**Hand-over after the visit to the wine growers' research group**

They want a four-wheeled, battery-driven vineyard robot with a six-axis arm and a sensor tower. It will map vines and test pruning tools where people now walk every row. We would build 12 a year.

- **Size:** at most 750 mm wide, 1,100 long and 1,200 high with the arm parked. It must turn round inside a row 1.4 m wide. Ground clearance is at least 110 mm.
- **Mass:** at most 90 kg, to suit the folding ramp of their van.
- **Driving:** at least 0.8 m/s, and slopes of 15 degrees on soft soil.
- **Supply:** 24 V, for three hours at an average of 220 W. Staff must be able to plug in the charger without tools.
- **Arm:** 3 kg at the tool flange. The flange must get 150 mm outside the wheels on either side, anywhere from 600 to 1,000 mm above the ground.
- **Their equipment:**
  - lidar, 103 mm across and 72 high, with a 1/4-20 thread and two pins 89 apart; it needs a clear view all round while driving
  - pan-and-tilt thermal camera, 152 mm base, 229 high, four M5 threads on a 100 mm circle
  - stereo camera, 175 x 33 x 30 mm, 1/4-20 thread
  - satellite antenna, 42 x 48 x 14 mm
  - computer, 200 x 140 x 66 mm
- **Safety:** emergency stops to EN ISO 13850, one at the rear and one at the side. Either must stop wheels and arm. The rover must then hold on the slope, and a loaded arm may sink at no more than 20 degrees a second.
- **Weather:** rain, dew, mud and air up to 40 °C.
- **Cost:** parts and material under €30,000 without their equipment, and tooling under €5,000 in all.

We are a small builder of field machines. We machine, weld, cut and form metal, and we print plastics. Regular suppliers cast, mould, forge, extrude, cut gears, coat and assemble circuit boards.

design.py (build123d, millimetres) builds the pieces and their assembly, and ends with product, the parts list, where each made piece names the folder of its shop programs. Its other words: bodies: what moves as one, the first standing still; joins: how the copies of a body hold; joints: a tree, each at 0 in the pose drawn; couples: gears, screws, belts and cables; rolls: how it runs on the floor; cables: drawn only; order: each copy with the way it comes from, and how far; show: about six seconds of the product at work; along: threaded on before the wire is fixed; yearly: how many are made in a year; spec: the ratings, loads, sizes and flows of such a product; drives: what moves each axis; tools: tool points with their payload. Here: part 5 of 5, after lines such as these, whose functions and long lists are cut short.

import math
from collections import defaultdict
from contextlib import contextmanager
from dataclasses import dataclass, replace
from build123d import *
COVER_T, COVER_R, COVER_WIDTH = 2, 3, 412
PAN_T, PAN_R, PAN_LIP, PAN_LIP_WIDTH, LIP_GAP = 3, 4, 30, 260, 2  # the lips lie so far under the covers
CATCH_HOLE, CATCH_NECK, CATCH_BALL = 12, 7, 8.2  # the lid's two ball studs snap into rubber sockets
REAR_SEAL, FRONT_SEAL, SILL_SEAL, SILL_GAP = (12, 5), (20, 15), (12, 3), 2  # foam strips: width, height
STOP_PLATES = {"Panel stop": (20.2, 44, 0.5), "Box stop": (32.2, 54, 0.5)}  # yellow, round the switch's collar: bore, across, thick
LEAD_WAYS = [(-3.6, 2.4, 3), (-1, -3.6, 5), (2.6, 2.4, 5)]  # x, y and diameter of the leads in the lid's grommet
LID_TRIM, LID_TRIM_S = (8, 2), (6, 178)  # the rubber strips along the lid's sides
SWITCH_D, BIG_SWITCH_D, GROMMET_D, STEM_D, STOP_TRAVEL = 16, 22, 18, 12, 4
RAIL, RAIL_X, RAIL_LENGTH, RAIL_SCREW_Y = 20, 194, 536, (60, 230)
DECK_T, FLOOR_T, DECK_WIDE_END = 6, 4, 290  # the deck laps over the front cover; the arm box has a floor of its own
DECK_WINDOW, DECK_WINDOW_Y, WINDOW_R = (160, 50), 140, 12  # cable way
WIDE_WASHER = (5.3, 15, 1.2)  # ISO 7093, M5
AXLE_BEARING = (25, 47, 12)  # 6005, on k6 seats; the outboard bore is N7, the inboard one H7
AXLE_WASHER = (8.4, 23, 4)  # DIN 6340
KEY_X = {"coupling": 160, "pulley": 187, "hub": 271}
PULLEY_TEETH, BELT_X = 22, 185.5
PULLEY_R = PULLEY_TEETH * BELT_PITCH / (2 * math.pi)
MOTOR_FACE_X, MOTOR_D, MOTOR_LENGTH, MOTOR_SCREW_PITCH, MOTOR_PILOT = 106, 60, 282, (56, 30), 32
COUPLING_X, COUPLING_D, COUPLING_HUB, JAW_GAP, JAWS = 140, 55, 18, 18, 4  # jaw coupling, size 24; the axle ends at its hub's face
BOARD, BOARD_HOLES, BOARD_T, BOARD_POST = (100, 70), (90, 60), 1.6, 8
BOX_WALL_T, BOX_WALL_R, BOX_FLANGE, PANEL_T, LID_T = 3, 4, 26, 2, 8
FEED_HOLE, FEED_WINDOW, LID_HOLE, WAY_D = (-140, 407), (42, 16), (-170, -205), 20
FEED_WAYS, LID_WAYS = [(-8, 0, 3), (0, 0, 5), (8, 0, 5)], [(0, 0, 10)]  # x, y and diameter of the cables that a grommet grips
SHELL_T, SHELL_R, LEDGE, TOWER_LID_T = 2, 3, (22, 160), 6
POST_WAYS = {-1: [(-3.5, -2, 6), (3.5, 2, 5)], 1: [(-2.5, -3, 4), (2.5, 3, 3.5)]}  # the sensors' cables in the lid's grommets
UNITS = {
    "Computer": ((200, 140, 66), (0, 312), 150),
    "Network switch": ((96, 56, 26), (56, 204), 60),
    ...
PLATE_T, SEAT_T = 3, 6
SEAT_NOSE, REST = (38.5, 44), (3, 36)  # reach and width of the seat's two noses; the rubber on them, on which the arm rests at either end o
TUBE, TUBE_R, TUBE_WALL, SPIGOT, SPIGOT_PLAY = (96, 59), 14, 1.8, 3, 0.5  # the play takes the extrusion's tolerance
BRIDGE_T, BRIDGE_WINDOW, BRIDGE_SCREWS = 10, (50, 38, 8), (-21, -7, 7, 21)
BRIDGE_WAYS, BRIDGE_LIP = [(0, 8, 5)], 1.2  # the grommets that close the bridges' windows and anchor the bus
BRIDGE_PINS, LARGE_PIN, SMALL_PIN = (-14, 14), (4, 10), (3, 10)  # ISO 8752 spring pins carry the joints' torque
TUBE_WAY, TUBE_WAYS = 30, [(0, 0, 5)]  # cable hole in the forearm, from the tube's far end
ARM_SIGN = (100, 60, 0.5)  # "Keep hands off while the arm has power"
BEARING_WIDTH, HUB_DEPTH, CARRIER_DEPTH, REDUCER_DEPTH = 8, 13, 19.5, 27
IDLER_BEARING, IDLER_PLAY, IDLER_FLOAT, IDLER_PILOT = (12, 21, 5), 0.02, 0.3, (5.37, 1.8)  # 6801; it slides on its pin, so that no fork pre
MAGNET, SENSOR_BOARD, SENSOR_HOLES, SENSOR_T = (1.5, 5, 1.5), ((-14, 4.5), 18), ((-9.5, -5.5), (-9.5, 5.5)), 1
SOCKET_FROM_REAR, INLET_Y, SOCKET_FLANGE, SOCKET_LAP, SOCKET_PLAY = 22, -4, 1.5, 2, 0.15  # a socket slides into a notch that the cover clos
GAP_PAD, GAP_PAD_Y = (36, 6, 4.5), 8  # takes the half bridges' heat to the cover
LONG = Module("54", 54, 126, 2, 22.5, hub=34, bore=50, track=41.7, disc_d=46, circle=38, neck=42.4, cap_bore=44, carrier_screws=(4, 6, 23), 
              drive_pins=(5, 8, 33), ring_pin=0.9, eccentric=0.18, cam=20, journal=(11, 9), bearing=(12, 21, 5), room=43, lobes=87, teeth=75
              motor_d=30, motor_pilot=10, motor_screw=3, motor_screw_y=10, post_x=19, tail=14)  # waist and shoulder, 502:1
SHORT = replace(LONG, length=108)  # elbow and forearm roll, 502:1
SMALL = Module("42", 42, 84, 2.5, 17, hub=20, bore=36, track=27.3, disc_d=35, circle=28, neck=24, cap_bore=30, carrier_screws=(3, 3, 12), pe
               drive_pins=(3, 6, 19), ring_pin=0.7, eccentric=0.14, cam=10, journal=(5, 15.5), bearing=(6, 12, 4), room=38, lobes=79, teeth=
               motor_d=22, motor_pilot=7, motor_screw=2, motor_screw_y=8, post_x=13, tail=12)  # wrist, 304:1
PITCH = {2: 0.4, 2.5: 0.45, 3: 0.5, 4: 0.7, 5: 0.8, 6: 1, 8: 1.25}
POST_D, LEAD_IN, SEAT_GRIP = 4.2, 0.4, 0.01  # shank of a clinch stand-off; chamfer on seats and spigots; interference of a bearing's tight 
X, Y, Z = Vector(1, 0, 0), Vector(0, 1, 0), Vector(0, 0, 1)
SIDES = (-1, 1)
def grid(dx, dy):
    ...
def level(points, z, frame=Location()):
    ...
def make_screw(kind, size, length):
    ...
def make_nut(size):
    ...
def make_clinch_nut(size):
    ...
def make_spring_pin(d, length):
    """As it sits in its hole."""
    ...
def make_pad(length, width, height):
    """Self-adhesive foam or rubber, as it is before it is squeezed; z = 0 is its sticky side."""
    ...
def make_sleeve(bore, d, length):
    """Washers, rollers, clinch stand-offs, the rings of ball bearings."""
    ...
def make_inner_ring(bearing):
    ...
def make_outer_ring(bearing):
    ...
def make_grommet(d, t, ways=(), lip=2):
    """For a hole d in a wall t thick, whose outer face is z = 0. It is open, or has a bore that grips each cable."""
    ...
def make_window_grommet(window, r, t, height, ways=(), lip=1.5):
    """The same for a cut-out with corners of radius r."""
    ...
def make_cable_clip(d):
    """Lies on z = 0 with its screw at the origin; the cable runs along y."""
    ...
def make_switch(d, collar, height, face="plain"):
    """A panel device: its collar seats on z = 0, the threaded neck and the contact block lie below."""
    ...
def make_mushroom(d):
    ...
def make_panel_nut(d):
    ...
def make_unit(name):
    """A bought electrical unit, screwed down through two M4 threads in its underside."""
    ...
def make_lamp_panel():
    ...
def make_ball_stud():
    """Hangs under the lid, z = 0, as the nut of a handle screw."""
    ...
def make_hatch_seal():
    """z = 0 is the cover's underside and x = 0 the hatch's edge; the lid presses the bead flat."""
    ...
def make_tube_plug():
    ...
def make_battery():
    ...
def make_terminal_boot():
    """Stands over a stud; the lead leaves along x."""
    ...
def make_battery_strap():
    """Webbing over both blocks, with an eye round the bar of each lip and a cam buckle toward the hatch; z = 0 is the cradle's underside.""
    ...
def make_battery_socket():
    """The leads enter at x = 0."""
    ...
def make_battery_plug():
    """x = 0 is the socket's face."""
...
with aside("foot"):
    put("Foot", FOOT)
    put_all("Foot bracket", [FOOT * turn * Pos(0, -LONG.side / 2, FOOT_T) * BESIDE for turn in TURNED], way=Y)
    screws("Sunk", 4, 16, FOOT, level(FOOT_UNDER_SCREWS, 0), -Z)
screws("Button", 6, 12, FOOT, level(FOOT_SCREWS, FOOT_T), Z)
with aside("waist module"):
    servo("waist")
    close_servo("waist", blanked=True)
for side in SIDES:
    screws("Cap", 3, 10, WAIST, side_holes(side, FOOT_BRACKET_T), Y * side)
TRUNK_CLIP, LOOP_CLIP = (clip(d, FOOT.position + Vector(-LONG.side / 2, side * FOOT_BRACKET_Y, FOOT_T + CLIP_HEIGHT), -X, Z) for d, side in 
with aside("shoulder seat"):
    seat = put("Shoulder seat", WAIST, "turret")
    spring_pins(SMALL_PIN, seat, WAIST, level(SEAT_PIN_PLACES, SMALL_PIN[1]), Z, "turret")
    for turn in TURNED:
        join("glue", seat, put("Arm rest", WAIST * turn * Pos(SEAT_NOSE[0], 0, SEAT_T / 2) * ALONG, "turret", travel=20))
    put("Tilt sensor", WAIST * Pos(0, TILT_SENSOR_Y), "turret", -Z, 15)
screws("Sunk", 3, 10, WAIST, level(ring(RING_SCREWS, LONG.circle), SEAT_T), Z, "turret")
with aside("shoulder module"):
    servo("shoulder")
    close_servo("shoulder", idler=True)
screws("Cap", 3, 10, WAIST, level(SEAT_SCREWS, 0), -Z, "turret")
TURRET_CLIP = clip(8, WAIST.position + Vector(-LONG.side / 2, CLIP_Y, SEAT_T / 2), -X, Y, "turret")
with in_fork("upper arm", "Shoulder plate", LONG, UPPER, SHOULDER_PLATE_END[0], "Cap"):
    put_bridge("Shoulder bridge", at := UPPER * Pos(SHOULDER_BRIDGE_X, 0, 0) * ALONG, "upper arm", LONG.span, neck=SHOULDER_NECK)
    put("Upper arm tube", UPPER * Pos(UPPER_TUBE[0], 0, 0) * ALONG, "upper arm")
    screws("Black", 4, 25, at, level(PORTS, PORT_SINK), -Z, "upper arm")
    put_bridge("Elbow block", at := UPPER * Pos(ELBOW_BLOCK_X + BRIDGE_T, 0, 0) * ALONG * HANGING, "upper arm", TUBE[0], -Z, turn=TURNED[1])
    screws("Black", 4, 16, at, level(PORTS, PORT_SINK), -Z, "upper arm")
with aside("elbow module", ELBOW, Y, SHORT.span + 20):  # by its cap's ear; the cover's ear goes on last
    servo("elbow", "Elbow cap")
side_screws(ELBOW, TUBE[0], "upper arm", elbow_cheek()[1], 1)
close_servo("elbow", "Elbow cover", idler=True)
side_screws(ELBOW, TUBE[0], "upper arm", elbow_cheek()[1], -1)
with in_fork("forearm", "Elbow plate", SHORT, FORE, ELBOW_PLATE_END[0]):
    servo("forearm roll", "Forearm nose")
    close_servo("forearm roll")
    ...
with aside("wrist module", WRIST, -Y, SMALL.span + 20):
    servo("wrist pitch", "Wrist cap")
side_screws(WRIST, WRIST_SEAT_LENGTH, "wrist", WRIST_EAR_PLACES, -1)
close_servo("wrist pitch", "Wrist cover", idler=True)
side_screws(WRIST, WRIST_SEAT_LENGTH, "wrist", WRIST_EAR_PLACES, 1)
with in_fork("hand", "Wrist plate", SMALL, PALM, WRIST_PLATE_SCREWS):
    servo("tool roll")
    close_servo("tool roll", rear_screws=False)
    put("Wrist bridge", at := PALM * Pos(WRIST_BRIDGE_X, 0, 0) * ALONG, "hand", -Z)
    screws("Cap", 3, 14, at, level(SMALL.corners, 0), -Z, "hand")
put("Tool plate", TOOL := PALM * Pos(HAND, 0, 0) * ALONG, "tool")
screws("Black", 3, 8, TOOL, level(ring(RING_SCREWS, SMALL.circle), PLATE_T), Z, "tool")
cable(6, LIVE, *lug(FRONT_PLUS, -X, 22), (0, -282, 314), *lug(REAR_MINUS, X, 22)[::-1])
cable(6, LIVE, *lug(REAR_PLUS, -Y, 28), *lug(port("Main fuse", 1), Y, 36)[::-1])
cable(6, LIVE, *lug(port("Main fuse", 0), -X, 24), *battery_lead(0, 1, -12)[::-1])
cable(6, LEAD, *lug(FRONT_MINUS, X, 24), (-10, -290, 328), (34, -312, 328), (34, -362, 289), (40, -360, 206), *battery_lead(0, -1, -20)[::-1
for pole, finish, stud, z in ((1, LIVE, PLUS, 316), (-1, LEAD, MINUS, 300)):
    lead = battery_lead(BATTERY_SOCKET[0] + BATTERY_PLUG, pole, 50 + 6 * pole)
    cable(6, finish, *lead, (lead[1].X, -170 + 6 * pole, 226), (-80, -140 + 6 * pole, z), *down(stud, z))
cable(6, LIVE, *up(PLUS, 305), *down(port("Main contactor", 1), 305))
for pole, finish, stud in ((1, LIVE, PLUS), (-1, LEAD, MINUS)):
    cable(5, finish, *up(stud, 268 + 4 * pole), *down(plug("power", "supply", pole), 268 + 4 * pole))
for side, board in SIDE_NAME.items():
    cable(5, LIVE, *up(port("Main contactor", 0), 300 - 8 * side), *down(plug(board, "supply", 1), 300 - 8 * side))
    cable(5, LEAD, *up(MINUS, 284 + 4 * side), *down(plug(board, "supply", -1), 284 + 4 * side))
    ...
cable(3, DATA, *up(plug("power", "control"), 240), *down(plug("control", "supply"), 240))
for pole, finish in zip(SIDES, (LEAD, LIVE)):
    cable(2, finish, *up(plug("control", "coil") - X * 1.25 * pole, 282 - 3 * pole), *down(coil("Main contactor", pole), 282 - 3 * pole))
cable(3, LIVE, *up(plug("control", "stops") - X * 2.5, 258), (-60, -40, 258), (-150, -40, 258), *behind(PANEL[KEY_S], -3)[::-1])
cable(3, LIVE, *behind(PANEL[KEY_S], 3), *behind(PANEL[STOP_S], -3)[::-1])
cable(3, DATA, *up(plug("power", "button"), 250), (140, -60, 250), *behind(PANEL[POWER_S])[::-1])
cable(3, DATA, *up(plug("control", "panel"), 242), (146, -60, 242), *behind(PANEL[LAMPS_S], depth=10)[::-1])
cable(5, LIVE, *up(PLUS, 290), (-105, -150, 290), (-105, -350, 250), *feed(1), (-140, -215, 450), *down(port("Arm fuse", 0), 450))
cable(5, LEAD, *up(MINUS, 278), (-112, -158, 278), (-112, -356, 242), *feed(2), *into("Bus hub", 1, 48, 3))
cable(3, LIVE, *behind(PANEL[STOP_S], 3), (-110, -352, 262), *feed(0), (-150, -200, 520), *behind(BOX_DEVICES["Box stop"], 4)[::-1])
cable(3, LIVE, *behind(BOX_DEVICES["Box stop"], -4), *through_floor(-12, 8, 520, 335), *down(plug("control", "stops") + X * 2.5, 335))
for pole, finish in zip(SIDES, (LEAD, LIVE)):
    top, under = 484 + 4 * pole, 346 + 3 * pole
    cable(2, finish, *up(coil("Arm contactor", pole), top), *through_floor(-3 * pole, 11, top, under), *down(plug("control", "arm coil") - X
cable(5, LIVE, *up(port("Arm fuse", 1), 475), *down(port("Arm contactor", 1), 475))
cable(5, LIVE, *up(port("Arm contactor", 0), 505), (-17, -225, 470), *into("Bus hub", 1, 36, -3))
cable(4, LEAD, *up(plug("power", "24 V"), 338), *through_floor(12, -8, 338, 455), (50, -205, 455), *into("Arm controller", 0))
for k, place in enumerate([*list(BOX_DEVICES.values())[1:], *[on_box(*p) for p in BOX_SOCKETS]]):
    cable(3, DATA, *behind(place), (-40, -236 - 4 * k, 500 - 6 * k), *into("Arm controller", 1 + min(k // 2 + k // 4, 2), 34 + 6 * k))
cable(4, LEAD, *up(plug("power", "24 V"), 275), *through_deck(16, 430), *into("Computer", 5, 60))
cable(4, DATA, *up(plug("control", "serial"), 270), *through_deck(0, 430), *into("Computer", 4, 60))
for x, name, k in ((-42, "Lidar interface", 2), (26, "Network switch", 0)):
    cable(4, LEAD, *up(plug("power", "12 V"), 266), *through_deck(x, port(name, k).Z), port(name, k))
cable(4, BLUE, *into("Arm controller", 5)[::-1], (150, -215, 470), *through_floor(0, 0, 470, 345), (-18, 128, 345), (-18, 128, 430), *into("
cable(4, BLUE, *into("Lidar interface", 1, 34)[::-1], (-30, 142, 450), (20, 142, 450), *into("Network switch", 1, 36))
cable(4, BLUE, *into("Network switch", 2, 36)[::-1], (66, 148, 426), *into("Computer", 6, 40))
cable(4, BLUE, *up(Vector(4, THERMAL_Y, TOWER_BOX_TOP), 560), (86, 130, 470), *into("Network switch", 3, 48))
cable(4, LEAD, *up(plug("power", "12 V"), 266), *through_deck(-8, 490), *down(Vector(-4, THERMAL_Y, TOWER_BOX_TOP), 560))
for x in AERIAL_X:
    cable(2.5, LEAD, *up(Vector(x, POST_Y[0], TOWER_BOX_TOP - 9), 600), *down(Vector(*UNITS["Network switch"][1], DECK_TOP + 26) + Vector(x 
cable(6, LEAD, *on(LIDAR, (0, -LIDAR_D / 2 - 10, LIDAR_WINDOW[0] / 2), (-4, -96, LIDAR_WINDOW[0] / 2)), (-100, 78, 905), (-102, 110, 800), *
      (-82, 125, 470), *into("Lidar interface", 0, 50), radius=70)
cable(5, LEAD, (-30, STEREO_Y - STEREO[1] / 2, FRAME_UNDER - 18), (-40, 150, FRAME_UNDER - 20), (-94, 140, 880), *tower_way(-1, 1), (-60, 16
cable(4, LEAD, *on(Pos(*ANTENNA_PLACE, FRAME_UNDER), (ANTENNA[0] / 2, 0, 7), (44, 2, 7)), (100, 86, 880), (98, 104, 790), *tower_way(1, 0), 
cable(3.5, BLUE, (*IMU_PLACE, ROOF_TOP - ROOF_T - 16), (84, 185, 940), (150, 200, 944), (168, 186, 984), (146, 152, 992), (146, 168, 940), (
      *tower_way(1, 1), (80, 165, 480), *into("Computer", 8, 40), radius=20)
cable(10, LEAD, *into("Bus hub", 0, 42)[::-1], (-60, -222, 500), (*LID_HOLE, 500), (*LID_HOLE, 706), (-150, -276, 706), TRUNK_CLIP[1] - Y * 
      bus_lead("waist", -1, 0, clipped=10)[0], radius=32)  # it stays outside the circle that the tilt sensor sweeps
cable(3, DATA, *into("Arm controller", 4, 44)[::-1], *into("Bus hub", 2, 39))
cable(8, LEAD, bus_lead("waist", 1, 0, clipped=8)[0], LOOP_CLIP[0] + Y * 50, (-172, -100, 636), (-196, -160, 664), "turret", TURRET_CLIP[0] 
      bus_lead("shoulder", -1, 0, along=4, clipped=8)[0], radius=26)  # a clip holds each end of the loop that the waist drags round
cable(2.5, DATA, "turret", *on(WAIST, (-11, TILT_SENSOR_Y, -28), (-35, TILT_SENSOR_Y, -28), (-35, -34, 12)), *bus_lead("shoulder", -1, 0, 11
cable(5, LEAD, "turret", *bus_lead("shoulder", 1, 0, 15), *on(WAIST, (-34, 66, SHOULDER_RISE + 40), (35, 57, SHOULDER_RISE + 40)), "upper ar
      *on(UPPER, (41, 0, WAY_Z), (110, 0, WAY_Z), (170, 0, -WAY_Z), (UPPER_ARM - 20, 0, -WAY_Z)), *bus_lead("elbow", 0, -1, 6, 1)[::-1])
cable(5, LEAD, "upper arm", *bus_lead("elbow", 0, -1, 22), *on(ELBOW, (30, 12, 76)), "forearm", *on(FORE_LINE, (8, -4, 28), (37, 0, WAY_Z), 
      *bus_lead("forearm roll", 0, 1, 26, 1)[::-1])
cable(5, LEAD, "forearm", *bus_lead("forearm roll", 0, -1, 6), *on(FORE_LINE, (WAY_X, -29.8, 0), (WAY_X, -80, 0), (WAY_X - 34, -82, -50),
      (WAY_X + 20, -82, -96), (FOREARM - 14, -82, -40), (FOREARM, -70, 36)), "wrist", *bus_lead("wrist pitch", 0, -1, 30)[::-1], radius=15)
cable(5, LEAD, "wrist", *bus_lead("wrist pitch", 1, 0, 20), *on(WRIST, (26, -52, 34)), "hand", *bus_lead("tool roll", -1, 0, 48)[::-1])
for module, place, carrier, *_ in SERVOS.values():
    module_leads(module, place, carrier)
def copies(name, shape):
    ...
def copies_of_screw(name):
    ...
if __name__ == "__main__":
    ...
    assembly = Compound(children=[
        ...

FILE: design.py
        *copies("Elbow bridge", make_bridge(SHORT.span, channel=True)),  # Elbow bridge
        *copies("Forearm nose", make_forearm_nose()),  # Forearm nose
        *copies("Wrist seat", make_wrist_seat()),  # Wrist seat
        *copies("Wrist cap", make_end_plate(SMALL, cover=False, ear="wrist")),  # Wrist cap
        *copies("Wrist cover", make_end_plate(SMALL, cover=True, ear="wrist")),  # Wrist cover
        *copies("Wrist plate", make_wrist_plate()),  # Wrist plate
        *copies("Wrist bridge", make_wrist_bridge()),  # Wrist bridge
        *copies("Tool plate", make_tool_plate()),  # Tool plate
        *copies("Upper arm tube", make_arm_tube(UPPER_TUBE[1] - UPPER_TUBE[0])),  # Upper arm tube
        *copies("Forearm tube", make_arm_tube(FORE_TUBE[1] - FORE_TUBE[0], way=True)),  # Forearm tube
        *copies("Arm sign", make_pad(*ARM_SIGN)),  # Arm sign
        *copies("Panel stop plate", make_sleeve(*STOP_PLATES["Panel stop"])),  # Panel stop plate
        *copies("Box stop plate", make_sleeve(*STOP_PLATES["Box stop"])),  # Box stop plate
        *copies("Tyre", make_tyre()),  # Tyre
        *copies("Tyre valve", make_tyre_valve()),  # Tyre valve
        *copies("Axle bearing inner ring", make_inner_ring(AXLE_BEARING)),  # Axle bearing inner ring
        *copies("Axle bearing outer ring", make_outer_ring(AXLE_BEARING)),  # Axle bearing outer ring
        *copies("Shaft seal", make_shaft_seal()),  # Shaft seal
        *copies("Circlip", make_circlip()),  # Circlip
        *copies("Key", make_key()),  # Key
        *copies("Pulley", make_pulley()),  # Pulley
        *copies("Set screw", make_set_screw()),  # Set screw
        *copies("Belt", make_belt()),  # Belt
        *copies("Tensioner spindle", make_roller_spindle()),  # Tensioner spindle
        *copies("Tensioner roller", make_tensioner_roller()),  # Tensioner roller
        *copies("Gearmotor", make_gearmotor()),  # Gearmotor
        *copies("Gearmotor shaft", make_gearmotor_shaft()),  # Gearmotor shaft
        *copies("Coupling hub", make_coupling_hub()),  # Coupling hub
        *copies("Coupling spider", make_coupling_spider()),  # Coupling spider
        *copies("Axle washer", make_sleeve(*AXLE_WASHER)),  # Axle washer
        *copies("Wide washer", make_sleeve(*WIDE_WASHER)),  # Wide washer
        *copies("Battery", make_battery()),  # Battery
        *copies("Battery strap", make_battery_strap()),  # Battery strap
        *copies("Terminal boot", make_terminal_boot()),  # Terminal boot
        *copies("Battery socket", make_battery_socket()),  # Battery socket
        *copies("Battery plug", make_battery_plug()),  # Battery plug
        *copies("Tray stand-off", make_sleeve(3, POST_D, BOARD_POST)),  # Tray stand-off
        *copies("Module stand-off", make_sleeve(2.5, POST_D, SERVO_POST[1])),  # Module stand-off
        *copies("Ball stud", make_ball_stud()),  # Ball stud
        *copies("Catch socket", make_grommet(CATCH_HOLE, PAN_T, [(0, 0, CATCH_NECK)], lip=1)),  # Catch socket
        *copies("Hatch seal", make_hatch_seal()),  # Hatch seal
        *copies("Rear seal", make_pad(COVER_WIDTH, *REAR_SEAL[::-1])),  # Rear seal
        *copies("Front seal", make_pad(2 * RAIL_X + RAIL, *FRONT_SEAL)),  # Front seal
        *copies("Sill seal", make_pad(2 * RAIL_X + RAIL, *SILL_SEAL)),  # Sill seal
        *copies("Lid trim", make_pad(LID_TRIM[0], LID_TRIM_S[1] - LID_TRIM_S[0], LID_TRIM[1])),  # Lid trim
        *copies("Arm rest", make_pad(REST[1], SEAT_T, REST[0])),  # Arm rest
        *copies("Gap pad", make_pad(*GAP_PAD)),  # Gap pad
        *copies("Tube plug", make_tube_plug()),  # Tube plug
        *copies("Grommet", make_grommet(GROMMET_D, COVER_T)),  # Grommet
        *copies("Battery lid grommet", make_grommet(GROMMET_D, COVER_T, LEAD_WAYS)),  # Battery lid grommet
        *copies("Forearm grommet", make_grommet(GROMMET_D, TUBE_WALL, TUBE_WAYS)),  # Forearm grommet
        *copies("Box lid grommet", make_grommet(WAY_D, LID_T, LID_WAYS)),  # Box lid grommet
        *copies("Left tower grommet", make_grommet(WAY_D, TOWER_LID_T, POST_WAYS[-1])),  # Left tower grommet
        *copies("Right tower grommet", make_grommet(WAY_D, TOWER_LID_T, POST_WAYS[1])),  # Right tower grommet
        *copies("Feed entry", make_window_grommet(FEED_WINDOW, 2, PANEL_T, 6, FEED_WAYS)),  # Feed entry
        *copies("Bridge grommet", make_window_grommet(BRIDGE_WINDOW[:2], BRIDGE_WINDOW[2], 4, 2, BRIDGE_WAYS, BRIDGE_LIP)),  # Bridge grommet
        *copies("Deck edge guard", make_window_grommet(DECK_WINDOW, WINDOW_R, DECK_T, 2)),  # Deck edge guard
        *copies("Floor edge guard", make_window_grommet(FLOOR_WINDOW, WINDOW_R, FLOOR_T, FLOOR_COLLAR)),  # Floor edge guard
        *copies("Cable clip 8", make_cable_clip(8)),  # Cable clip 8
        *copies("Cable clip 10", make_cable_clip(10)),  # Cable clip 10
        *copies("Panel stop", make_switch(SWITCH_D, 20, 5, "stem")),  # Panel stop
        *copies("Panel stop head", make_mushroom(30)),  # Panel stop head
        *copies("Box stop", make_switch(BIG_SWITCH_D, 32, 5, "stem")),  # Box stop
        *copies("Box stop head", make_mushroom(40)),  # Box stop head
        *copies("Key switch", make_switch(SWITCH_D, 19, 4, "keyhole")),  # Key switch
        *copies("Power button", make_switch(SWITCH_D, 20, 3)),  # Power button
        *copies("Amber lamp", make_switch(SWITCH_D, 19, 8)),  # Amber lamp
        *copies("Start button", make_switch(SWITCH_D, 24, 9)),  # Start button
        *copies("Meter", make_switch(SWITCH_D, (84, 20), 4, "window")),  # Meter
        *copies("Box socket", make_switch(SWITCH_D, (22, 22), 3, "window")),  # Box socket
        *copies("Panel nut M16", make_panel_nut(SWITCH_D)),  # Panel nut M16
        *copies("Panel nut M22", make_panel_nut(BIG_SWITCH_D)),  # Panel nut M22
        *copies("Lamp panel", make_lamp_panel()),  # Lamp panel
        *copies("Computer", make_unit("Computer")),  # Computer
        *copies("Network switch", make_unit("Network switch")),  # Network switch
        *copies("Lidar interface", make_unit("Lidar interface")),  # Lidar interface
        *copies("Arm controller", make_unit("Arm controller")),  # Arm controller
        *copies("Arm contactor", make_unit("Arm contactor")),  # Arm contactor
        *copies("Arm fuse", make_unit("Arm fuse")),  # Arm fuse
        *copies("Bus hub", make_unit("Bus hub")),  # Bus hub
        *copies("Junction block", make_unit("Junction block")),  # Junction block
        *copies("Main contactor", make_unit("Main contactor")),  # Main contactor
        *copies("Main fuse", make_unit("Main fuse")),  # Main fuse
        *copies("Corner cube", make_corner_cube()),  # Corner cube
        *copies("Slot nut", make_slot_nut()),  # Slot nut
        *copies("Tripod screw", make_screw("Cap", QUARTER_INCH, TRIPOD_SCREW)),  # Tripod screw
        *copies("Lock nut M5", make_nut(5)),  # Lock nut M5
        *copies("Clinch nut M3", make_clinch_nut(3)),  # Clinch nut M3
        *copies("Clinch nut M4", make_clinch_nut(4)),  # Clinch nut M4
        *copies("Clinch nut M5", make_clinch_nut(5)),  # Clinch nut M5
        *copies("Spring pin 3x10", make_spring_pin(*SMALL_PIN)),  # Spring pin 3x10
        *copies("Spring pin 4x10", make_spring_pin(*LARGE_PIN)),  # Spring pin 4x10
        *copies("Lidar base", make_lidar_base()),  # Lidar base
        *copies("Lidar rotor", make_lidar_rotor()),  # Lidar rotor
        *copies("Lidar window", make_lidar_window()),  # Lidar window
        *copies("Satellite antenna", make_antenna()),  # Satellite antenna
        *copies("Aerial", make_aerial()),  # Aerial
        *copies("Thermal camera base", make_thermal_base()),  # Thermal camera base
        *copies("Thermal camera yoke", make_thermal_yoke()),  # Thermal camera yoke
        *copies("Thermal camera head", make_thermal_head()),  # Thermal camera head
        *copies("Stereo camera", make_stereo_camera()),  # Stereo camera
        *copies("Inertial unit", make_imu()),  # Inertial unit
        *copies("Tilt sensor", make_tilt_sensor()),  # Tilt sensor
        *copies("Input bearing inner ring", make_inner_ring(SMALL.bearing)),  # Input bearing inner ring
        *copies("Input bearing outer ring", make_outer_ring(SMALL.bearing)),  # Input bearing outer ring
        *copies("Large input bearing inner ring", make_inner_ring(LONG.bearing)),  # Large input bearing inner ring
        *copies("Large input bearing outer ring", make_outer_ring(LONG.bearing)),  # Large input bearing outer ring
        *copies("Idler bearing inner ring", make_inner_ring(IDLER_BEARING)),  # Idler bearing inner ring
        *copies("Idler bearing outer ring", make_outer_ring(IDLER_BEARING)),  # Idler bearing outer ring
        *copies("Sensor magnet", make_sleeve(*MAGNET)),  # Sensor magnet
        *copies("Trunk socket", make_bus_socket(LONG)),  # Trunk socket
        *copies("Bus socket", make_bus_socket(SHORT)),  # Bus socket
        *copies("Wrist socket", make_bus_socket(SMALL)),  # Wrist socket
        *copies("Trunk plug", make_bus_plug(LONG)),  # Trunk plug
        *copies("Bus plug", make_bus_plug(SHORT)),  # Bus plug
        *copies("Output bearing 54 outer ring", make_roller_outer(LONG)),  # Output bearing 54 outer ring
        *copies("Output bearing 54 inner ring", make_roller_inner(LONG)),  # Output bearing 54 inner ring
        *copies("Pin ring 54", make_pin_ring(LONG)),  # Pin ring 54
        *copies("Eccentric shaft 54", make_eccentric_shaft(LONG)),  # Eccentric shaft 54
        *copies("Pin carrier 54", make_pin_carrier(LONG)),  # Pin carrier 54
        *copies("Front lobed disc 54", make_lobed_disc(LONG)),  # Front lobed disc 54
        *copies("Rear lobed disc 54", make_lobed_disc(LONG)),  # Rear lobed disc 54
        *copies("Output bearing 42 outer ring", make_roller_outer(SMALL)),  # Output bearing 42 outer ring
        *copies("Output bearing 42 inner ring", make_roller_inner(SMALL)),  # Output bearing 42 inner ring
        *copies("Pin ring 42", make_pin_ring(SMALL)),  # Pin ring 42
        *copies("Eccentric shaft 42", make_eccentric_shaft(SMALL)),  # Eccentric shaft 42
        *copies("Pin carrier 42", make_pin_carrier(SMALL)),  # Pin carrier 42
        *copies("Front lobed disc 42", make_lobed_disc(SMALL)),  # Front lobed disc 42
        *copies("Rear lobed disc 42", make_lobed_disc(SMALL)),  # Rear lobed disc 42
        *copies("Motor 54 long", make_motor(LONG)),  # Motor 54 long
        *copies("Motor rotor 54 long", make_motor_rotor(LONG)),  # Motor rotor 54 long
        *copies("Motor 54 short", make_motor(SHORT)),  # Motor 54 short
        *copies("Motor rotor 54 short", make_motor_rotor(SHORT)),  # Motor rotor 54 short
        *copies("Motor 42", make_motor(SMALL)),  # Motor 42
        *copies("Motor rotor 42", make_motor_rotor(SMALL)),  # Motor rotor 42
        *copies_of_screw("Black screw M3x6"),  # Black screw M3x6
        *copies_of_screw("Black screw M3x8"),  # Black screw M3x8
        *copies_of_screw("Black screw M3x10"),  # Black screw M3x10
        *copies_of_screw("Black screw M4x16"),  # Black screw M4x16
        *copies_of_screw("Black screw M4x25"),  # Black screw M4x25
        *copies_of_screw("Button screw M2.5x6"),  # Button screw M2.5x6
        *copies_of_screw("Button screw M3x6"),  # Button screw M3x6
        *copies_of_screw("Button screw M3x8"),  # Button screw M3x8
        *copies_of_screw("Button screw M4x6"),  # Button screw M4x6
        *copies_of_screw("Button screw M4x8"),  # Button screw M4x8
        *copies_of_screw("Button screw M4x10"),  # Button screw M4x10
        *copies_of_screw("Button screw M4x12"),  # Button screw M4x12
        *copies_of_screw("Button screw M5x8"),  # Button screw M5x8
        *copies_of_screw("Button screw M5x10"),  # Button screw M5x10
        *copies_of_screw("Button screw M5x12"),  # Button screw M5x12
        *copies_of_screw("Button screw M5x14"),  # Button screw M5x14
        *copies_of_screw("Button screw M5x16"),  # Button screw M5x16
        *copies_of_screw("Button screw M5x35"),  # Button screw M5x35
        *copies_of_screw("Button screw M6x12"),  # Button screw M6x12
        *copies_of_screw("Button screw M6x35"),  # Button screw M6x35
        *copies_of_screw("Button screw M8x16"),  # Button screw M8x16
        *copies_of_screw("Button screw M8x20"),  # Button screw M8x20
        *copies_of_screw("Cap screw M2x4"),  # Cap screw M2x4
        *copies_of_screw("Cap screw M2x6"),  # Cap screw M2x6
        *copies_of_screw("Cap screw M3x6"),  # Cap screw M3x6
        *copies_of_screw("Cap screw M3x8"),  # Cap screw M3x8
        *copies_of_screw("Cap screw M3x10"),  # Cap screw M3x10
        *copies_of_screw("Cap screw M3x14"),  # Cap screw M3x14
        *copies_of_screw("Cap screw M3x20"),  # Cap screw M3x20
        *copies_of_screw("Cap screw M3x30"),  # Cap screw M3x30
        *copies_of_screw("Cap screw M4x14"),  # Cap screw M4x14
        *copies_of_screw("Cap screw M5x12"),  # Cap screw M5x12
        *copies_of_screw("Cap screw M5x35"),  # Cap screw M5x35
        *copies_of_screw("Cap screw M6x16"),  # Cap screw M6x16
        *copies_of_screw("Hex screw M8x16"),  # Hex screw M8x16
        *copies_of_screw("Sunk screw M3x10"),  # Sunk screw M3x10
        *copies_of_screw("Sunk screw M4x16"),  # Sunk screw M4x16
    ])

# ================================================================ product
SHEET, BAR, EXTRUDED = "aluminium 5052-H32", "aluminium 6061-T6", "aluminium 6063-T6"
BLACK, YELLOW, ANODISED, BRIGHT, GREEN = "#111113 paint", "#e39a1c paint", "black anodised", "aluminium", "green plastic"
PLASTIC, WHITE, RED, RUBBER = "black plastic", "#e8e8e6 plastic", "#d0202c plastic", "black rubber"
HARD = ("bearing steel 100Cr6", "ground steel")
TYRE = "lug tyre 13 x 5.00-6 with inner tube and angled valve"
GEARMOTOR = "right-angle brushed gear motor 24 V 200 W, 79:1, 58 rpm, 33 N m, with quadrature encoder and spring-applied brake 24 V 11 W, 1 N m"
ROLLER = "flanged tensioner pulley HTD 8M, 22 teeth, 30 mm belt, on ball bearings and a spindle"
SMALL_STOP = "emergency stop switch, 30 mm mushroom for a 16 mm hole, twist release, 2 NC, 24 V 3 A"
BIG_STOP = "emergency stop switch, 40 mm mushroom for a 22 mm hole, twist release, 2 NC, 24 V 3 A"
LIDAR_UNIT = "16-beam lidar, spun by its own motor, 12 V 8 W"
THERMAL_UNIT = "thermal camera with pan and tilt motor drives, 12 V 15 W"
BUS = "keyed XT30 (2+2) 15 A"
SEALED_BEARING = "sealed ball bearing {}-2RS, {} x {} x {}, greased for life"
OUTPUT_BEARING = {"54": "sealed crossed roller bearing 34 x 50 x 8 of the 50 mm reducer, one-piece rings, 4.9 kN static",
                  "42": "sealed crossed roller bearing 20 x 36 x 8, split outer ring, 3.1 kN"}
REDUCER = {"54": "cycloidal reducer set 50 mm, 87:1, 44 N m rated, 70 N m peak", "42": "cycloidal reducer set 36 mm, 79:1, 10 N m"}
MOTOR = {LONG: "brushless motor 30 mm, 24 V 200 W, 0.13 N m, 15000 rpm, with Hall sensors, encoder and 13-tooth pinion shaft",
         SHORT: "brushless motor 30 mm, 24 V 100 W, 0.07 N m, 15000 rpm, with Hall sensors, encoder and 13-tooth pinion shaft",
         SMALL: "coreless motor 22 mm, 24 V 20 W, 0.023 N m, 9200 rpm, with encoder and 13-tooth pinion shaft"}
SCREW_STANDARD = {"Cap": "ISO4762", "Black": "ISO4762", "Button": "ISO7380", "Sunk": "ISO10642", "Hex": "ISO4017"}


def thread(d, start, way, length, male=False, pitch=None):
    return {"male": male, "d": d, "pitch": pitch or PITCH[d], "from": xyz(Vector(start)), "to": xyz(Vector(start) + way * length)}


def bought(name, material, finish, grams, *threads, **more):
    return {"bought": name, "material": material, "finish": finish, "grams": grams, **({"threads": list(threads)} if threads else {}), **more}


def grommet(d, t, ways=()):
    kind = "split sealing grommet for cables of " + " and ".join(str(bore) for *_, bore in ways) if ways else "open rubber grommet"
    return bought(f"{kind}, for a hole of {d} in {t} mm", "rubber EPDM", RUBBER, 2)


def foam(section, grams):
    return bought("self-adhesive closed-cell EPDM foam strip {} x {}".format(*section), "foam", RUBBER, grams)


def switch(name, finish, d=SWITCH_D):
    return bought(name, "PA6", finish, d, thread(d, (0, 0, -0.5), -Z, 11.5, True, 1))


def unit(piece, name, finish, grams):
    return bought(name, BAR if grams > 500 else "PA6", finish, grams, *[thread(4, (side * UNITS[piece][2] / 2, 0, 0), Z, 9) for side in SIDES])


MADE = {
    "Belly pan": (SHEET, BLACK),
    "Side wall": (SHEET, BLACK),
    "Front cover": (SHEET, YELLOW),
    "Rear cover": (SHEET, YELLOW),
    "Left overlay": ("PC", "#5a5d62 plastic"),
    "Right overlay": ("PC", "#5a5d62 plastic"),
    "Battery lid": (SHEET, "#3c3e44 paint"),
    "Lid handle": (SHEET, "#8b97a3 paint"),
    "Lid tab": ("stainless steel 304", "stainless steel"),
    "Bumper": ("structural steel S355", BLACK),
    "Bumper strut": (BAR, ANODISED),
    "Deck rail": (EXTRUDED, ANODISED),
    "Deck": (SHEET, BRIGHT),
    "Slot cover": (SHEET, BLACK),
    "Battery cradle": (SHEET, BRIGHT),
    "Fuse shelf": (SHEET, BRIGHT),
    "Board tray": (SHEET, BRIGHT),
    "Motor bracket": ("structural steel S355", "zinc steel"),
    "Wheel driver board": ("FR4", GREEN),
    "Control board": ("FR4", GREEN),
    "Power board": ("FR4", GREEN),
    "Axle housing": (BAR, ANODISED),
    "Axle": ("steel C45", "zinc steel"),
    "Hub": (BAR, ANODISED),
    "Rim half": ("steel DC01", BLACK),
    "Box floor": (SHEET, BLACK),
    "Box control wall": (SHEET, BLACK),
    "Box wall": (SHEET, BLACK),
    "Box rear panel": (SHEET, BLACK),
    "Box front panel": (SHEET, BLACK),
    "Box angle": (EXTRUDED, BRIGHT),
    "Box lid": (BAR, BLACK),
    "Tower shell": (SHEET, BLACK),
    "Tower foot": (EXTRUDED, BRIGHT),
    "Tower lid": (BAR, BRIGHT),
    "Tower post": (EXTRUDED, BRIGHT),
    "Roof cross bar": (EXTRUDED, BRIGHT),
    "Roof side bar": (EXTRUDED, BRIGHT),
    "Roof": (SHEET, BRIGHT),
    "Camera plate": (SHEET, ANODISED),
    "Antenna plate": (SHEET, ANODISED),
    "Gear housing 54": (BAR, ANODISED),
    "Output disc 54": ("aluminium 7075-T6", ANODISED),
    "Gear wheel 54": ("alloy steel 42CrMo4", "steel"),
    "Module cap 54": (BAR, ANODISED),
    "Module cover 54": (BAR, ANODISED),
    "Idler disc 54": (BAR, ANODISED),
    "Servo board 54": ("FR4", GREEN),
    "Gear housing 42": (BAR, ANODISED),
    "Output disc 42": ("aluminium 7075-T6", ANODISED),
    "Gear wheel 42": ("alloy steel 42CrMo4", "steel"),
    "Module cap 42": (BAR, ANODISED),
    "Module cover 42": (BAR, ANODISED),
    "Idler disc 42": (BAR, ANODISED),
    "Servo board 42": ("FR4", GREEN),
    "Motor case 54 long": (BAR, ANODISED),
    "Motor case 54 short": (BAR, ANODISED),
    "Motor case 42": (BAR, ANODISED),
    "Angle sensor board": ("FR4", GREEN),
    "Idler pin": ("stainless steel 303", "stainless steel"),
    "Foot": (BAR, ANODISED),
    "Foot bracket": (BAR, ANODISED),
    "Shoulder seat": (BAR, ANODISED),
    "Shoulder plate": (BAR, ANODISED),
    "Shoulder bridge": (BAR, ANODISED),
    "Elbow block": (BAR, ANODISED),
    "Elbow cap": (BAR, ANODISED),
    "Elbow cover": (BAR, ANODISED),
    "Elbow plate": (BAR, ANODISED),
    "Elbow bridge": (BAR, ANODISED),
    "Forearm nose": (BAR, ANODISED),
    "Wrist seat": (BAR, ANODISED),
    "Wrist cap": (BAR, ANODISED),
    "Wrist cover": (BAR, ANODISED),
    "Wrist plate": (BAR, ANODISED),
    "Wrist bridge": (BAR, ANODISED),
    "Tool plate": (BAR, ANODISED),
    "Upper arm tube": (EXTRUDED, ANODISED),
    "Forearm tube": (EXTRUDED, ANODISED),
    "Arm sign": ("PC", "yellow plastic"),
    "Panel stop plate": ("PC", "yellow plastic"),
    "Box stop plate": ("PC", "yellow plastic"),
    "Bearing spacer": ("free-cutting steel 11SMnPb30", "zinc steel"),
    "Motor shim": ("stainless steel 304", "stainless steel"),
    "Box corner": (EXTRUDED, BLACK),
    "Tower door shell": (SHEET, BLACK),
    "Tower door": (SHEET, BLACK),
    "Tower rim": (SHEET, BLACK),
    "Box gasket": ("rubber EPDM", RUBBER),
    "Door gasket": ("rubber EPDM", RUBBER),
    "Tower lid gasket": ("rubber EPDM", RUBBER),
    "Tower foot gasket": ("rubber EPDM", RUBBER),
}
BOUGHT = {
    "Tyre": bought(TYRE, "rubber NR", "#2b2927 rubber", 1640),
    "Tyre valve": bought(TYRE, "brass C360", "brass", 12),
    "Axle bearing inner ring": bought(SEALED_BEARING.format(6005, *AXLE_BEARING), *HARD, 26),
    "Axle bearing outer ring": bought(SEALED_BEARING.format(6005, *AXLE_BEARING), *HARD, 54),
    "Shaft seal": bought("rotary shaft seal 30 x 47 x 7, type A, nbr", "rubber NBR", RUBBER, 12),
    "Circlip": bought("shaft circlip DIN 471 25 x 1.2, groove 23.9 x 1.3", "spring steel", "blackened steel", 2, flexible=True),
    "Key": bought("round-ended shaft key 6 x 6 x 20 to DIN 6885", "steel C45", "steel", 5),
    "Pulley": bought("timing pulley HTD 8M, 22 teeth, 30 mm belt, bore 20, keyway", "steel C45", "blackened steel", 480, thread(5, (PULLEY_R - 4.2, 0, KEY_X["pulley"] - BELT_X), -X, 11)),
    "Set screw": {"bought": "ISO4026 M5x10"},
    "Belt": bought("timing belt round-tooth 8 mm, 30 wide, endless, 1280 long, 160 teeth", "rubber", RUBBER, 210),
    "Tensioner spindle": bought(ROLLER, "steel C45", "zinc steel", 75, thread(8, (0, 0, 0), Z, 16)),
    "Tensioner roller": bought(ROLLER, BAR, BRIGHT, 210),
    "Gearmotor": bought(GEARMOTOR, "steel C45", "dark grey paint", 4200, *[thread(5, p, -Z, 12) for p in level(grid(*MOTOR_SCREW_PITCH), 0)]),
    "Gearmotor shaft": bought(GEARMOTOR, "steel C45", "ground steel", 220),
    "Coupling hub": bought("jaw coupling hub, size 24, short, bore 20, keyway, 60 N m rated, 120 N m peak", BAR, BRIGHT, 115,
                           thread(5, (COUPLING_D / 2 - 0.5, 0, (JAW_GAP + COUPLING_HUB) / 2), -X, 14)),
    "Coupling spider": bought("jaw coupling spider, size 24, polyurethane 98 Shore A", "rubber", RED, 20),
    "Axle washer": bought("heavy washer DIN 6340 M8, 23 x 4, hardened", "steel C45", "zinc steel", 11),
    "Wide washer": bought("wide washer ISO 7093 M5, 15 x 1.2", "stainless steel 304", "stainless steel", 1.5),
    "Battery": bought("lithium iron phosphate battery 12.8 V 30 Ah, 181 x 77 x 167, with protection board and thermistor, 60 A steady, 100 A peak", "ABS", PLASTIC, 3300),
    "Battery strap": bought("lashing strap 25 mm with cam buckle and looped ends, 2.5 kN", "fabric", "black fabric", 70),
    "Terminal boot": bought("terminal boot for a stud of 8 and a lead of 6", "rubber", RUBBER, 2),
    "Battery socket": bought("two-pole battery socket, keyed, 75 A", "PC", RED, 30),
    "Battery plug": bought("two-pole battery plug, keyed, 75 A", "PC", RED, 30),
    "Tray stand-off": {"bought": "STANDOFF M3x8"},
    "Module stand-off": {"bought": "STANDOFF M2.5x7"},
    "Ball stud": bought("ball stud 8 mm with M4 thread, for a rubber socket", "stainless steel 304", "stainless steel", 3, thread(4, (0, 0, 0), -Z, 8)),
    "Catch socket": bought("rubber socket for an 8 mm ball stud, 20 N, for a hole of 12 in 3 mm", "rubber EPDM", RUBBER, 1),
    "Hatch seal": bought("self-adhesive EPDM sealing strip with bead, 20 x 2", "rubber EPDM", RUBBER, 8),
    "Rear seal": foam(REAR_SEAL, 5),
    "Front seal": foam(FRONT_SEAL, 16),
    "Sill seal": foam(SILL_SEAL, 2),
    "Lid trim": bought("self-adhesive rubber strip 8 x 2", "rubber EPDM", RUBBER, 3),
    "Arm rest": bought("self-adhesive rubber strip 6 x 3, 70 Shore A", "rubber EPDM", RUBBER, 1),
    "Gap pad": bought("self-adhesive thermal gap pad 4.5 mm, 3 W/m K", "silicone", "grey rubber", 2),
    "Tube plug": bought("ribbed plug for round tube 22 x 3", "TPE", PLASTIC, 3),
    "Grommet": grommet(GROMMET_D, COVER_T),
    "Battery lid grommet": grommet(GROMMET_D, COVER_T, LEAD_WAYS),
    "Forearm grommet": grommet(GROMMET_D, TUBE_WALL, TUBE_WAYS),
    "Box lid grommet": grommet(WAY_D, LID_T, LID_WAYS),
    "Left tower grommet": grommet(WAY_D, TOWER_LID_T, POST_WAYS[-1]),
    "Right tower grommet": grommet(WAY_D, TOWER_LID_T, POST_WAYS[1]),
    "Feed entry": bought("split cable entry that grips three leads, for a 42 x 16 cut-out", "rubber EPDM", RUBBER, 10),
    "Bridge grommet": bought("split sealing grommet for a cable of 5, for a 50 x 38 cut-out", "rubber EPDM", RUBBER, 15),
    "Deck edge guard": bought("edge guard strip for 6 mm sheet, 400 long", "rubber EPDM", RUBBER, 12),
    "Floor edge guard": bought("edge guard strip with an 8 mm collar, for 4 mm sheet, 160 long", "rubber EPDM", RUBBER, 10),
    "Cable clip 8": bought("rubber-lined P-clip for a cable of 8, hole 4.5", "stainless steel 304", "blackened steel", 3),
    "Cable clip 10": bought("rubber-lined P-clip for a cable of 10, hole 4.5", "stainless steel 304", "blackened steel", 3),
    "Panel stop": switch(SMALL_STOP, PLASTIC),
    "Panel stop head": bought(SMALL_STOP, "PA6", RED, 6),
    "Box stop": switch(BIG_STOP, "yellow plastic", BIG_SWITCH_D),
    "Box stop head": bought(BIG_STOP, "PA6", RED, 14),
    "Key switch": switch("panel key switch 16 mm, 2 positions, 24 V 2 A", "chrome"),
    "Power button": switch("latching push switch 16 mm, 24 V 2 A", "chrome"),
    "Amber lamp": switch("signal lamp 16 mm, LED 24 V 0.5 W", "#e08a1a plastic"),
    "Start button": switch("panel push button 16 mm, 1 NO, 24 V 2 A", "#1f9a5a plastic"),
    "Meter": switch("battery gauge 24 V 0.3 W for a 16 mm hole", WHITE),
    "Box socket": switch("panel data socket, USB, for a 16 mm hole", WHITE),
    "Panel nut M16": bought("panel nut M16x1", "brass C360", "nickel", 3, thread(SWITCH_D, (0, 0, 0), -Z, 3, pitch=1)),
    "Panel nut M22": bought("panel nut M22x1", "brass C360", "nickel", 5, thread(BIG_SWITCH_D, (0, 0, 0), -Z, 3, pitch=1)),
    "Lamp panel": bought("membrane lamp panel with LED gauge, I2C, 3.3 V 0.2 W", "PC", "#9aa3a6 plastic", 6),
    "Computer": unit("Computer", "fanless computer with GNSS receiver, 24 V 45 W", "dark grey paint", 1900),
    "Network switch": unit("Network switch", "wireless router and switch 12 V 6 W", WHITE, 200),
    "Lidar interface": unit("Lidar interface", "lidar interface box 12 V, fused 3 A", PLASTIC, 150),
    "Arm controller": unit("Arm controller", "arm controller with RS-485 port, 24 V 15 W", "dark grey paint", 700),
    "Arm contactor": unit("Arm contactor", "DC contactor 50 A, coil 24 V 2 W with diode", PLASTIC, 230),
    "Arm fuse": unit("Arm fuse", "fuse holder with 30 A fuse", PLASTIC, 50),
    "Bus hub": unit("Bus hub", "hub for 24 V 30 A and RS-485, with fused outlets of 20 and 10 A and a 30 V shunt regulator", PLASTIC, 70),
    "Junction block": unit("Junction block", "two-pole junction block 100 A", PLASTIC, 60),
    "Main contactor": unit("Main contactor", "DC contactor 50 A, coil 24 V 2 W with diode", PLASTIC, 230),
    "Main fuse": unit("Main fuse", "fuse holder with 60 A fuse", PLASTIC, 50),
    "Corner cube": bought("corner cube connector for 30 mm profile", "aluminium A380", "#9a9c9e paint", 32),
    "Slot nut": bought("T-slot nut for profile, slot 8, M4, steel", "mild steel S235", "zinc steel", 10, thread(4, (0, 0, -0.6), -Z, 7.4)),
    "Tripod screw": bought("socket cap screw 1/4-20 UNC x 7/16", "stainless steel 304", "stainless steel", 5, thread(QUARTER_INCH, (0, 0, 0), -Z, TRIPOD_SCREW, True, 1.27)),
    "Lock nut M5": {"bought": "ISO7040 M5"},
    "Clinch nut M3": {"bought": "CLINCH M3"},
    "Clinch nut M4": {"bought": "CLINCH M4"},
    "Clinch nut M5": {"bought": "CLINCH M5"},
    "Spring pin 3x10": bought("slotted spring pin ISO 8752 3 x 10, heavy duty, 6.32 kN", "spring steel", "blackened steel", 0.3, flexible=True),
    "Spring pin 4x10": bought("slotted spring pin ISO 8752 4 x 10, heavy duty, 11.24 kN", "spring steel", "blackened steel", 0.6, flexible=True),
    "Lidar base": bought(LIDAR_UNIT, BAR, BRIGHT, 330, thread(QUARTER_INCH, (0, 0, 0), Z, 9, pitch=1.27)),
    "Lidar rotor": bought(LIDAR_UNIT, BAR, ANODISED, 380),
    "Lidar window": bought(LIDAR_UNIT, "PC", "#0c1210 plastic", 120),
    "Satellite antenna": bought("active GNSS patch antenna 3.3 V", "ASA", PLASTIC, 60),
    "Aerial": bought("whip aerial 2.4 GHz with M6 stud", "ASA", WHITE, 18, thread(6, (0, 0, 0), -Z, 9, True)),
    "Thermal camera base": bought(THERMAL_UNIT, "ASA", "#5c6066 plastic", 900, *[thread(5, p, Z, 12) for p in level(THERMAL_SCREWS, 0)]),
    "Thermal camera yoke": bought(THERMAL_UNIT, "ASA", WHITE, 1100),
    "Thermal camera head": bought(THERMAL_UNIT, "ASA", "#d2d2ce plastic", 700),
    "Stereo camera": bought("stereo camera, 120 mm base, USB 5 V 2 W", BAR, ANODISED, 160, thread(QUARTER_INCH, (0, 0, 0), -Z, 9, pitch=1.27)),
    "Inertial unit": bought("inertial unit, USB 5 V 0.5 W", "ABS", PLASTIC, 25, *[thread(4, p, -Z, 9) for p in level(IMU_SCREWS, 0)]),
    "Tilt sensor": bought("tilt sensor on an M4 stem, RS-485, 24 V 0.2 W", BAR, BRIGHT, 25, thread(4, (0, 0, 0), Z, 5, True)),
    "Input bearing inner ring": bought("ball bearing MR126, 6 x 12 x 4", *HARD, 0.7),
    "Input bearing outer ring": bought("ball bearing MR126, 6 x 12 x 4", *HARD, 1.3),
    "Large input bearing inner ring": {"bought": "BEARING 6801"},
    "Large input bearing outer ring": {"bought": "BEARING 6801"},
    "Idler bearing inner ring": bought(SEALED_BEARING.format(6801, *IDLER_BEARING), *HARD, 2.2),
    "Idler bearing outer ring": bought(SEALED_BEARING.format(6801, *IDLER_BEARING), *HARD, 4.1),
    "Sensor magnet": bought("neodymium ring magnet 5 x 1.5 x 1.5, magnetised across its diameter", "sintered steel", "nickel", 0.2),
    "Trunk socket": bought(f"{BUS} socket in a slide-in holder with two M3 inserts, with its leads and board plugs", "PA6", PLASTIC, 8,
                           *[thread(3, p, -Z, SOCKET_FLANGE + LONG.wall) for p in level(TRUNK_SCREWS, SOCKET_FLANGE)]),
    "Bus socket": bought(f"{BUS} socket in a slide-in holder for a 2 mm wall, with its leads and board plugs", "PA6", PLASTIC, 5),
    "Wrist socket": bought(f"{BUS} socket in a slide-in holder for a 2.5 mm wall, with its leads and board plug", "PA6", PLASTIC, 5),
    "Trunk plug": bought(f"{BUS} plug, moulded as a screwed T on a trunk of 2 x 2.5 mm2, 2 x 1 mm2 and a data pair", "PA6", PLASTIC, 12),
    "Bus plug": bought(f"{BUS} plug, latching, moulded on a cable of 2 x 1 mm2 and a data pair", "PA6", PLASTIC, 4),
    "Output bearing 54 outer ring": bought(OUTPUT_BEARING["54"], *HARD, 31),
    "Output bearing 54 inner ring": bought(OUTPUT_BEARING["54"], *HARD, 30),
    "Pin ring 54": bought(REDUCER["54"], *HARD, 33),
    "Eccentric shaft 54": bought(REDUCER["54"], *HARD, 30),
    "Pin carrier 54": bought(REDUCER["54"], *HARD, 59, *[thread(4, p, -Z, 6.5) for p in level(carrier_screws(LONG), -HUB_DEPTH)]),
    "Front lobed disc 54": bought(REDUCER["54"], *HARD, 28),
    "Rear lobed disc 54": bought(REDUCER["54"], *HARD, 28),
    "Output bearing 42 outer ring": bought(OUTPUT_BEARING["42"], *HARD, 24),
    "Output bearing 42 inner ring": bought(OUTPUT_BEARING["42"], *HARD, 16),
    "Pin ring 42": bought(REDUCER["42"], *HARD, 22),
    "Eccentric shaft 42": bought(REDUCER["42"], *HARD, 6),

    "Pin carrier 42": bought(REDUCER["42"], *HARD, 18, *[thread(3, p, -Z, 6.5) for p in level(carrier_screws(SMALL), -HUB_DEPTH)]),
    "Front lobed disc 42": bought(REDUCER["42"], *HARD, 16),
    "Rear lobed disc 42": bought(REDUCER["42"], *HARD, 16),
    "Motor 54 long": bought(MOTOR[LONG], "stainless steel 430", "steel", 240, *[thread(LONG.motor_screw, (0, y, 0), -Z, 4.5) for _, y in motor_screws(LONG)]),
    "Motor rotor 54 long": bought(MOTOR[LONG], *HARD, 60),
    "Motor 54 short": bought(MOTOR[SHORT], "stainless steel 430", "steel", 170, *[thread(SHORT.motor_screw, (0, y, 0), -Z, 4.5) for _, y in motor_screws(SHORT)]),
    "Motor rotor 54 short": bought(MOTOR[SHORT], *HARD, 42),
    "Motor 42": bought(MOTOR[SMALL], "stainless steel 430", "steel", 48, *[thread(SMALL.motor_screw, (0, y, 0), -Z, 4.5) for _, y in motor_screws(SMALL)]),
    "Motor rotor 42": bought(MOTOR[SMALL], *HARD, 14),
}

product = {
    "name": "Vineyard rover with six-axis arm",
    "yearly": 12,
    "pieces": {
        **{name: {"folder": name.lower().replace(" ", "_"), "material": material, "finish": finish} for name, (material, finish) in MADE.items()},
        **BOUGHT,
        **{name: {"bought": f"{SCREW_STANDARD[kind]} M{size}x{length}", "finish": "blackened steel" if kind == "Black" else "stainless steel"}
           for name, (kind, size, length) in SCREWS.items()},
    },
    "bodies": dict(BODIES),
    "joins": JOINS,
    "joints": JOINTS,
    "couples": COUPLES,
    "drives": DRIVES,
    "rolls": {"along": [0, 1, 0], "wheels": WHEELS},  # it also steers, by driving one side faster and skidding
    "tools": [{"on": "Tool plate-1", "at": xyz(TOOL.position), "payload_kg": 3}],
    "cables": CABLES,
    "order": STEPS[0],
    "show": [
        {"move": {"roll": 350, "lidar spin": 720}, "seconds": 1.2},
        {"move": {"shoulder": 85, "elbow": 60, "thermal pan": -60}, "seconds": 1.1},
        {"move": {"waist": 165, "elbow": 95, "wrist pitch": 30, "thermal tilt": 20}, "seconds": 1.2},
        {"move": {"shoulder": 130, "elbow": 135, "forearm roll": 70, "wrist pitch": -35, "tool roll": 90}, "seconds": 1},
        {"move": {"waist": 130, "shoulder": 100, "elbow": 80, "forearm roll": -40, "wrist pitch": 50, "tool roll": -60}, "seconds": 1},
        {"move": {"waist": 0, "shoulder": 60, "elbow": 50, "forearm roll": 0, "wrist pitch": 0, "tool roll": 0, "thermal pan": 0, "thermal tilt": 0}, "seconds": 1},
        {"move": {"shoulder": 0, "elbow": 0}, "seconds": 0.8},
    ],
    "spec": {"size": [680, 990, 1060], "grams": 76000, "volts": 24, "watts": 220, "run_hours": 3},  # the mass is an estimate: base 50 kg, arm 5.5 kg, the rest 20 kg
}
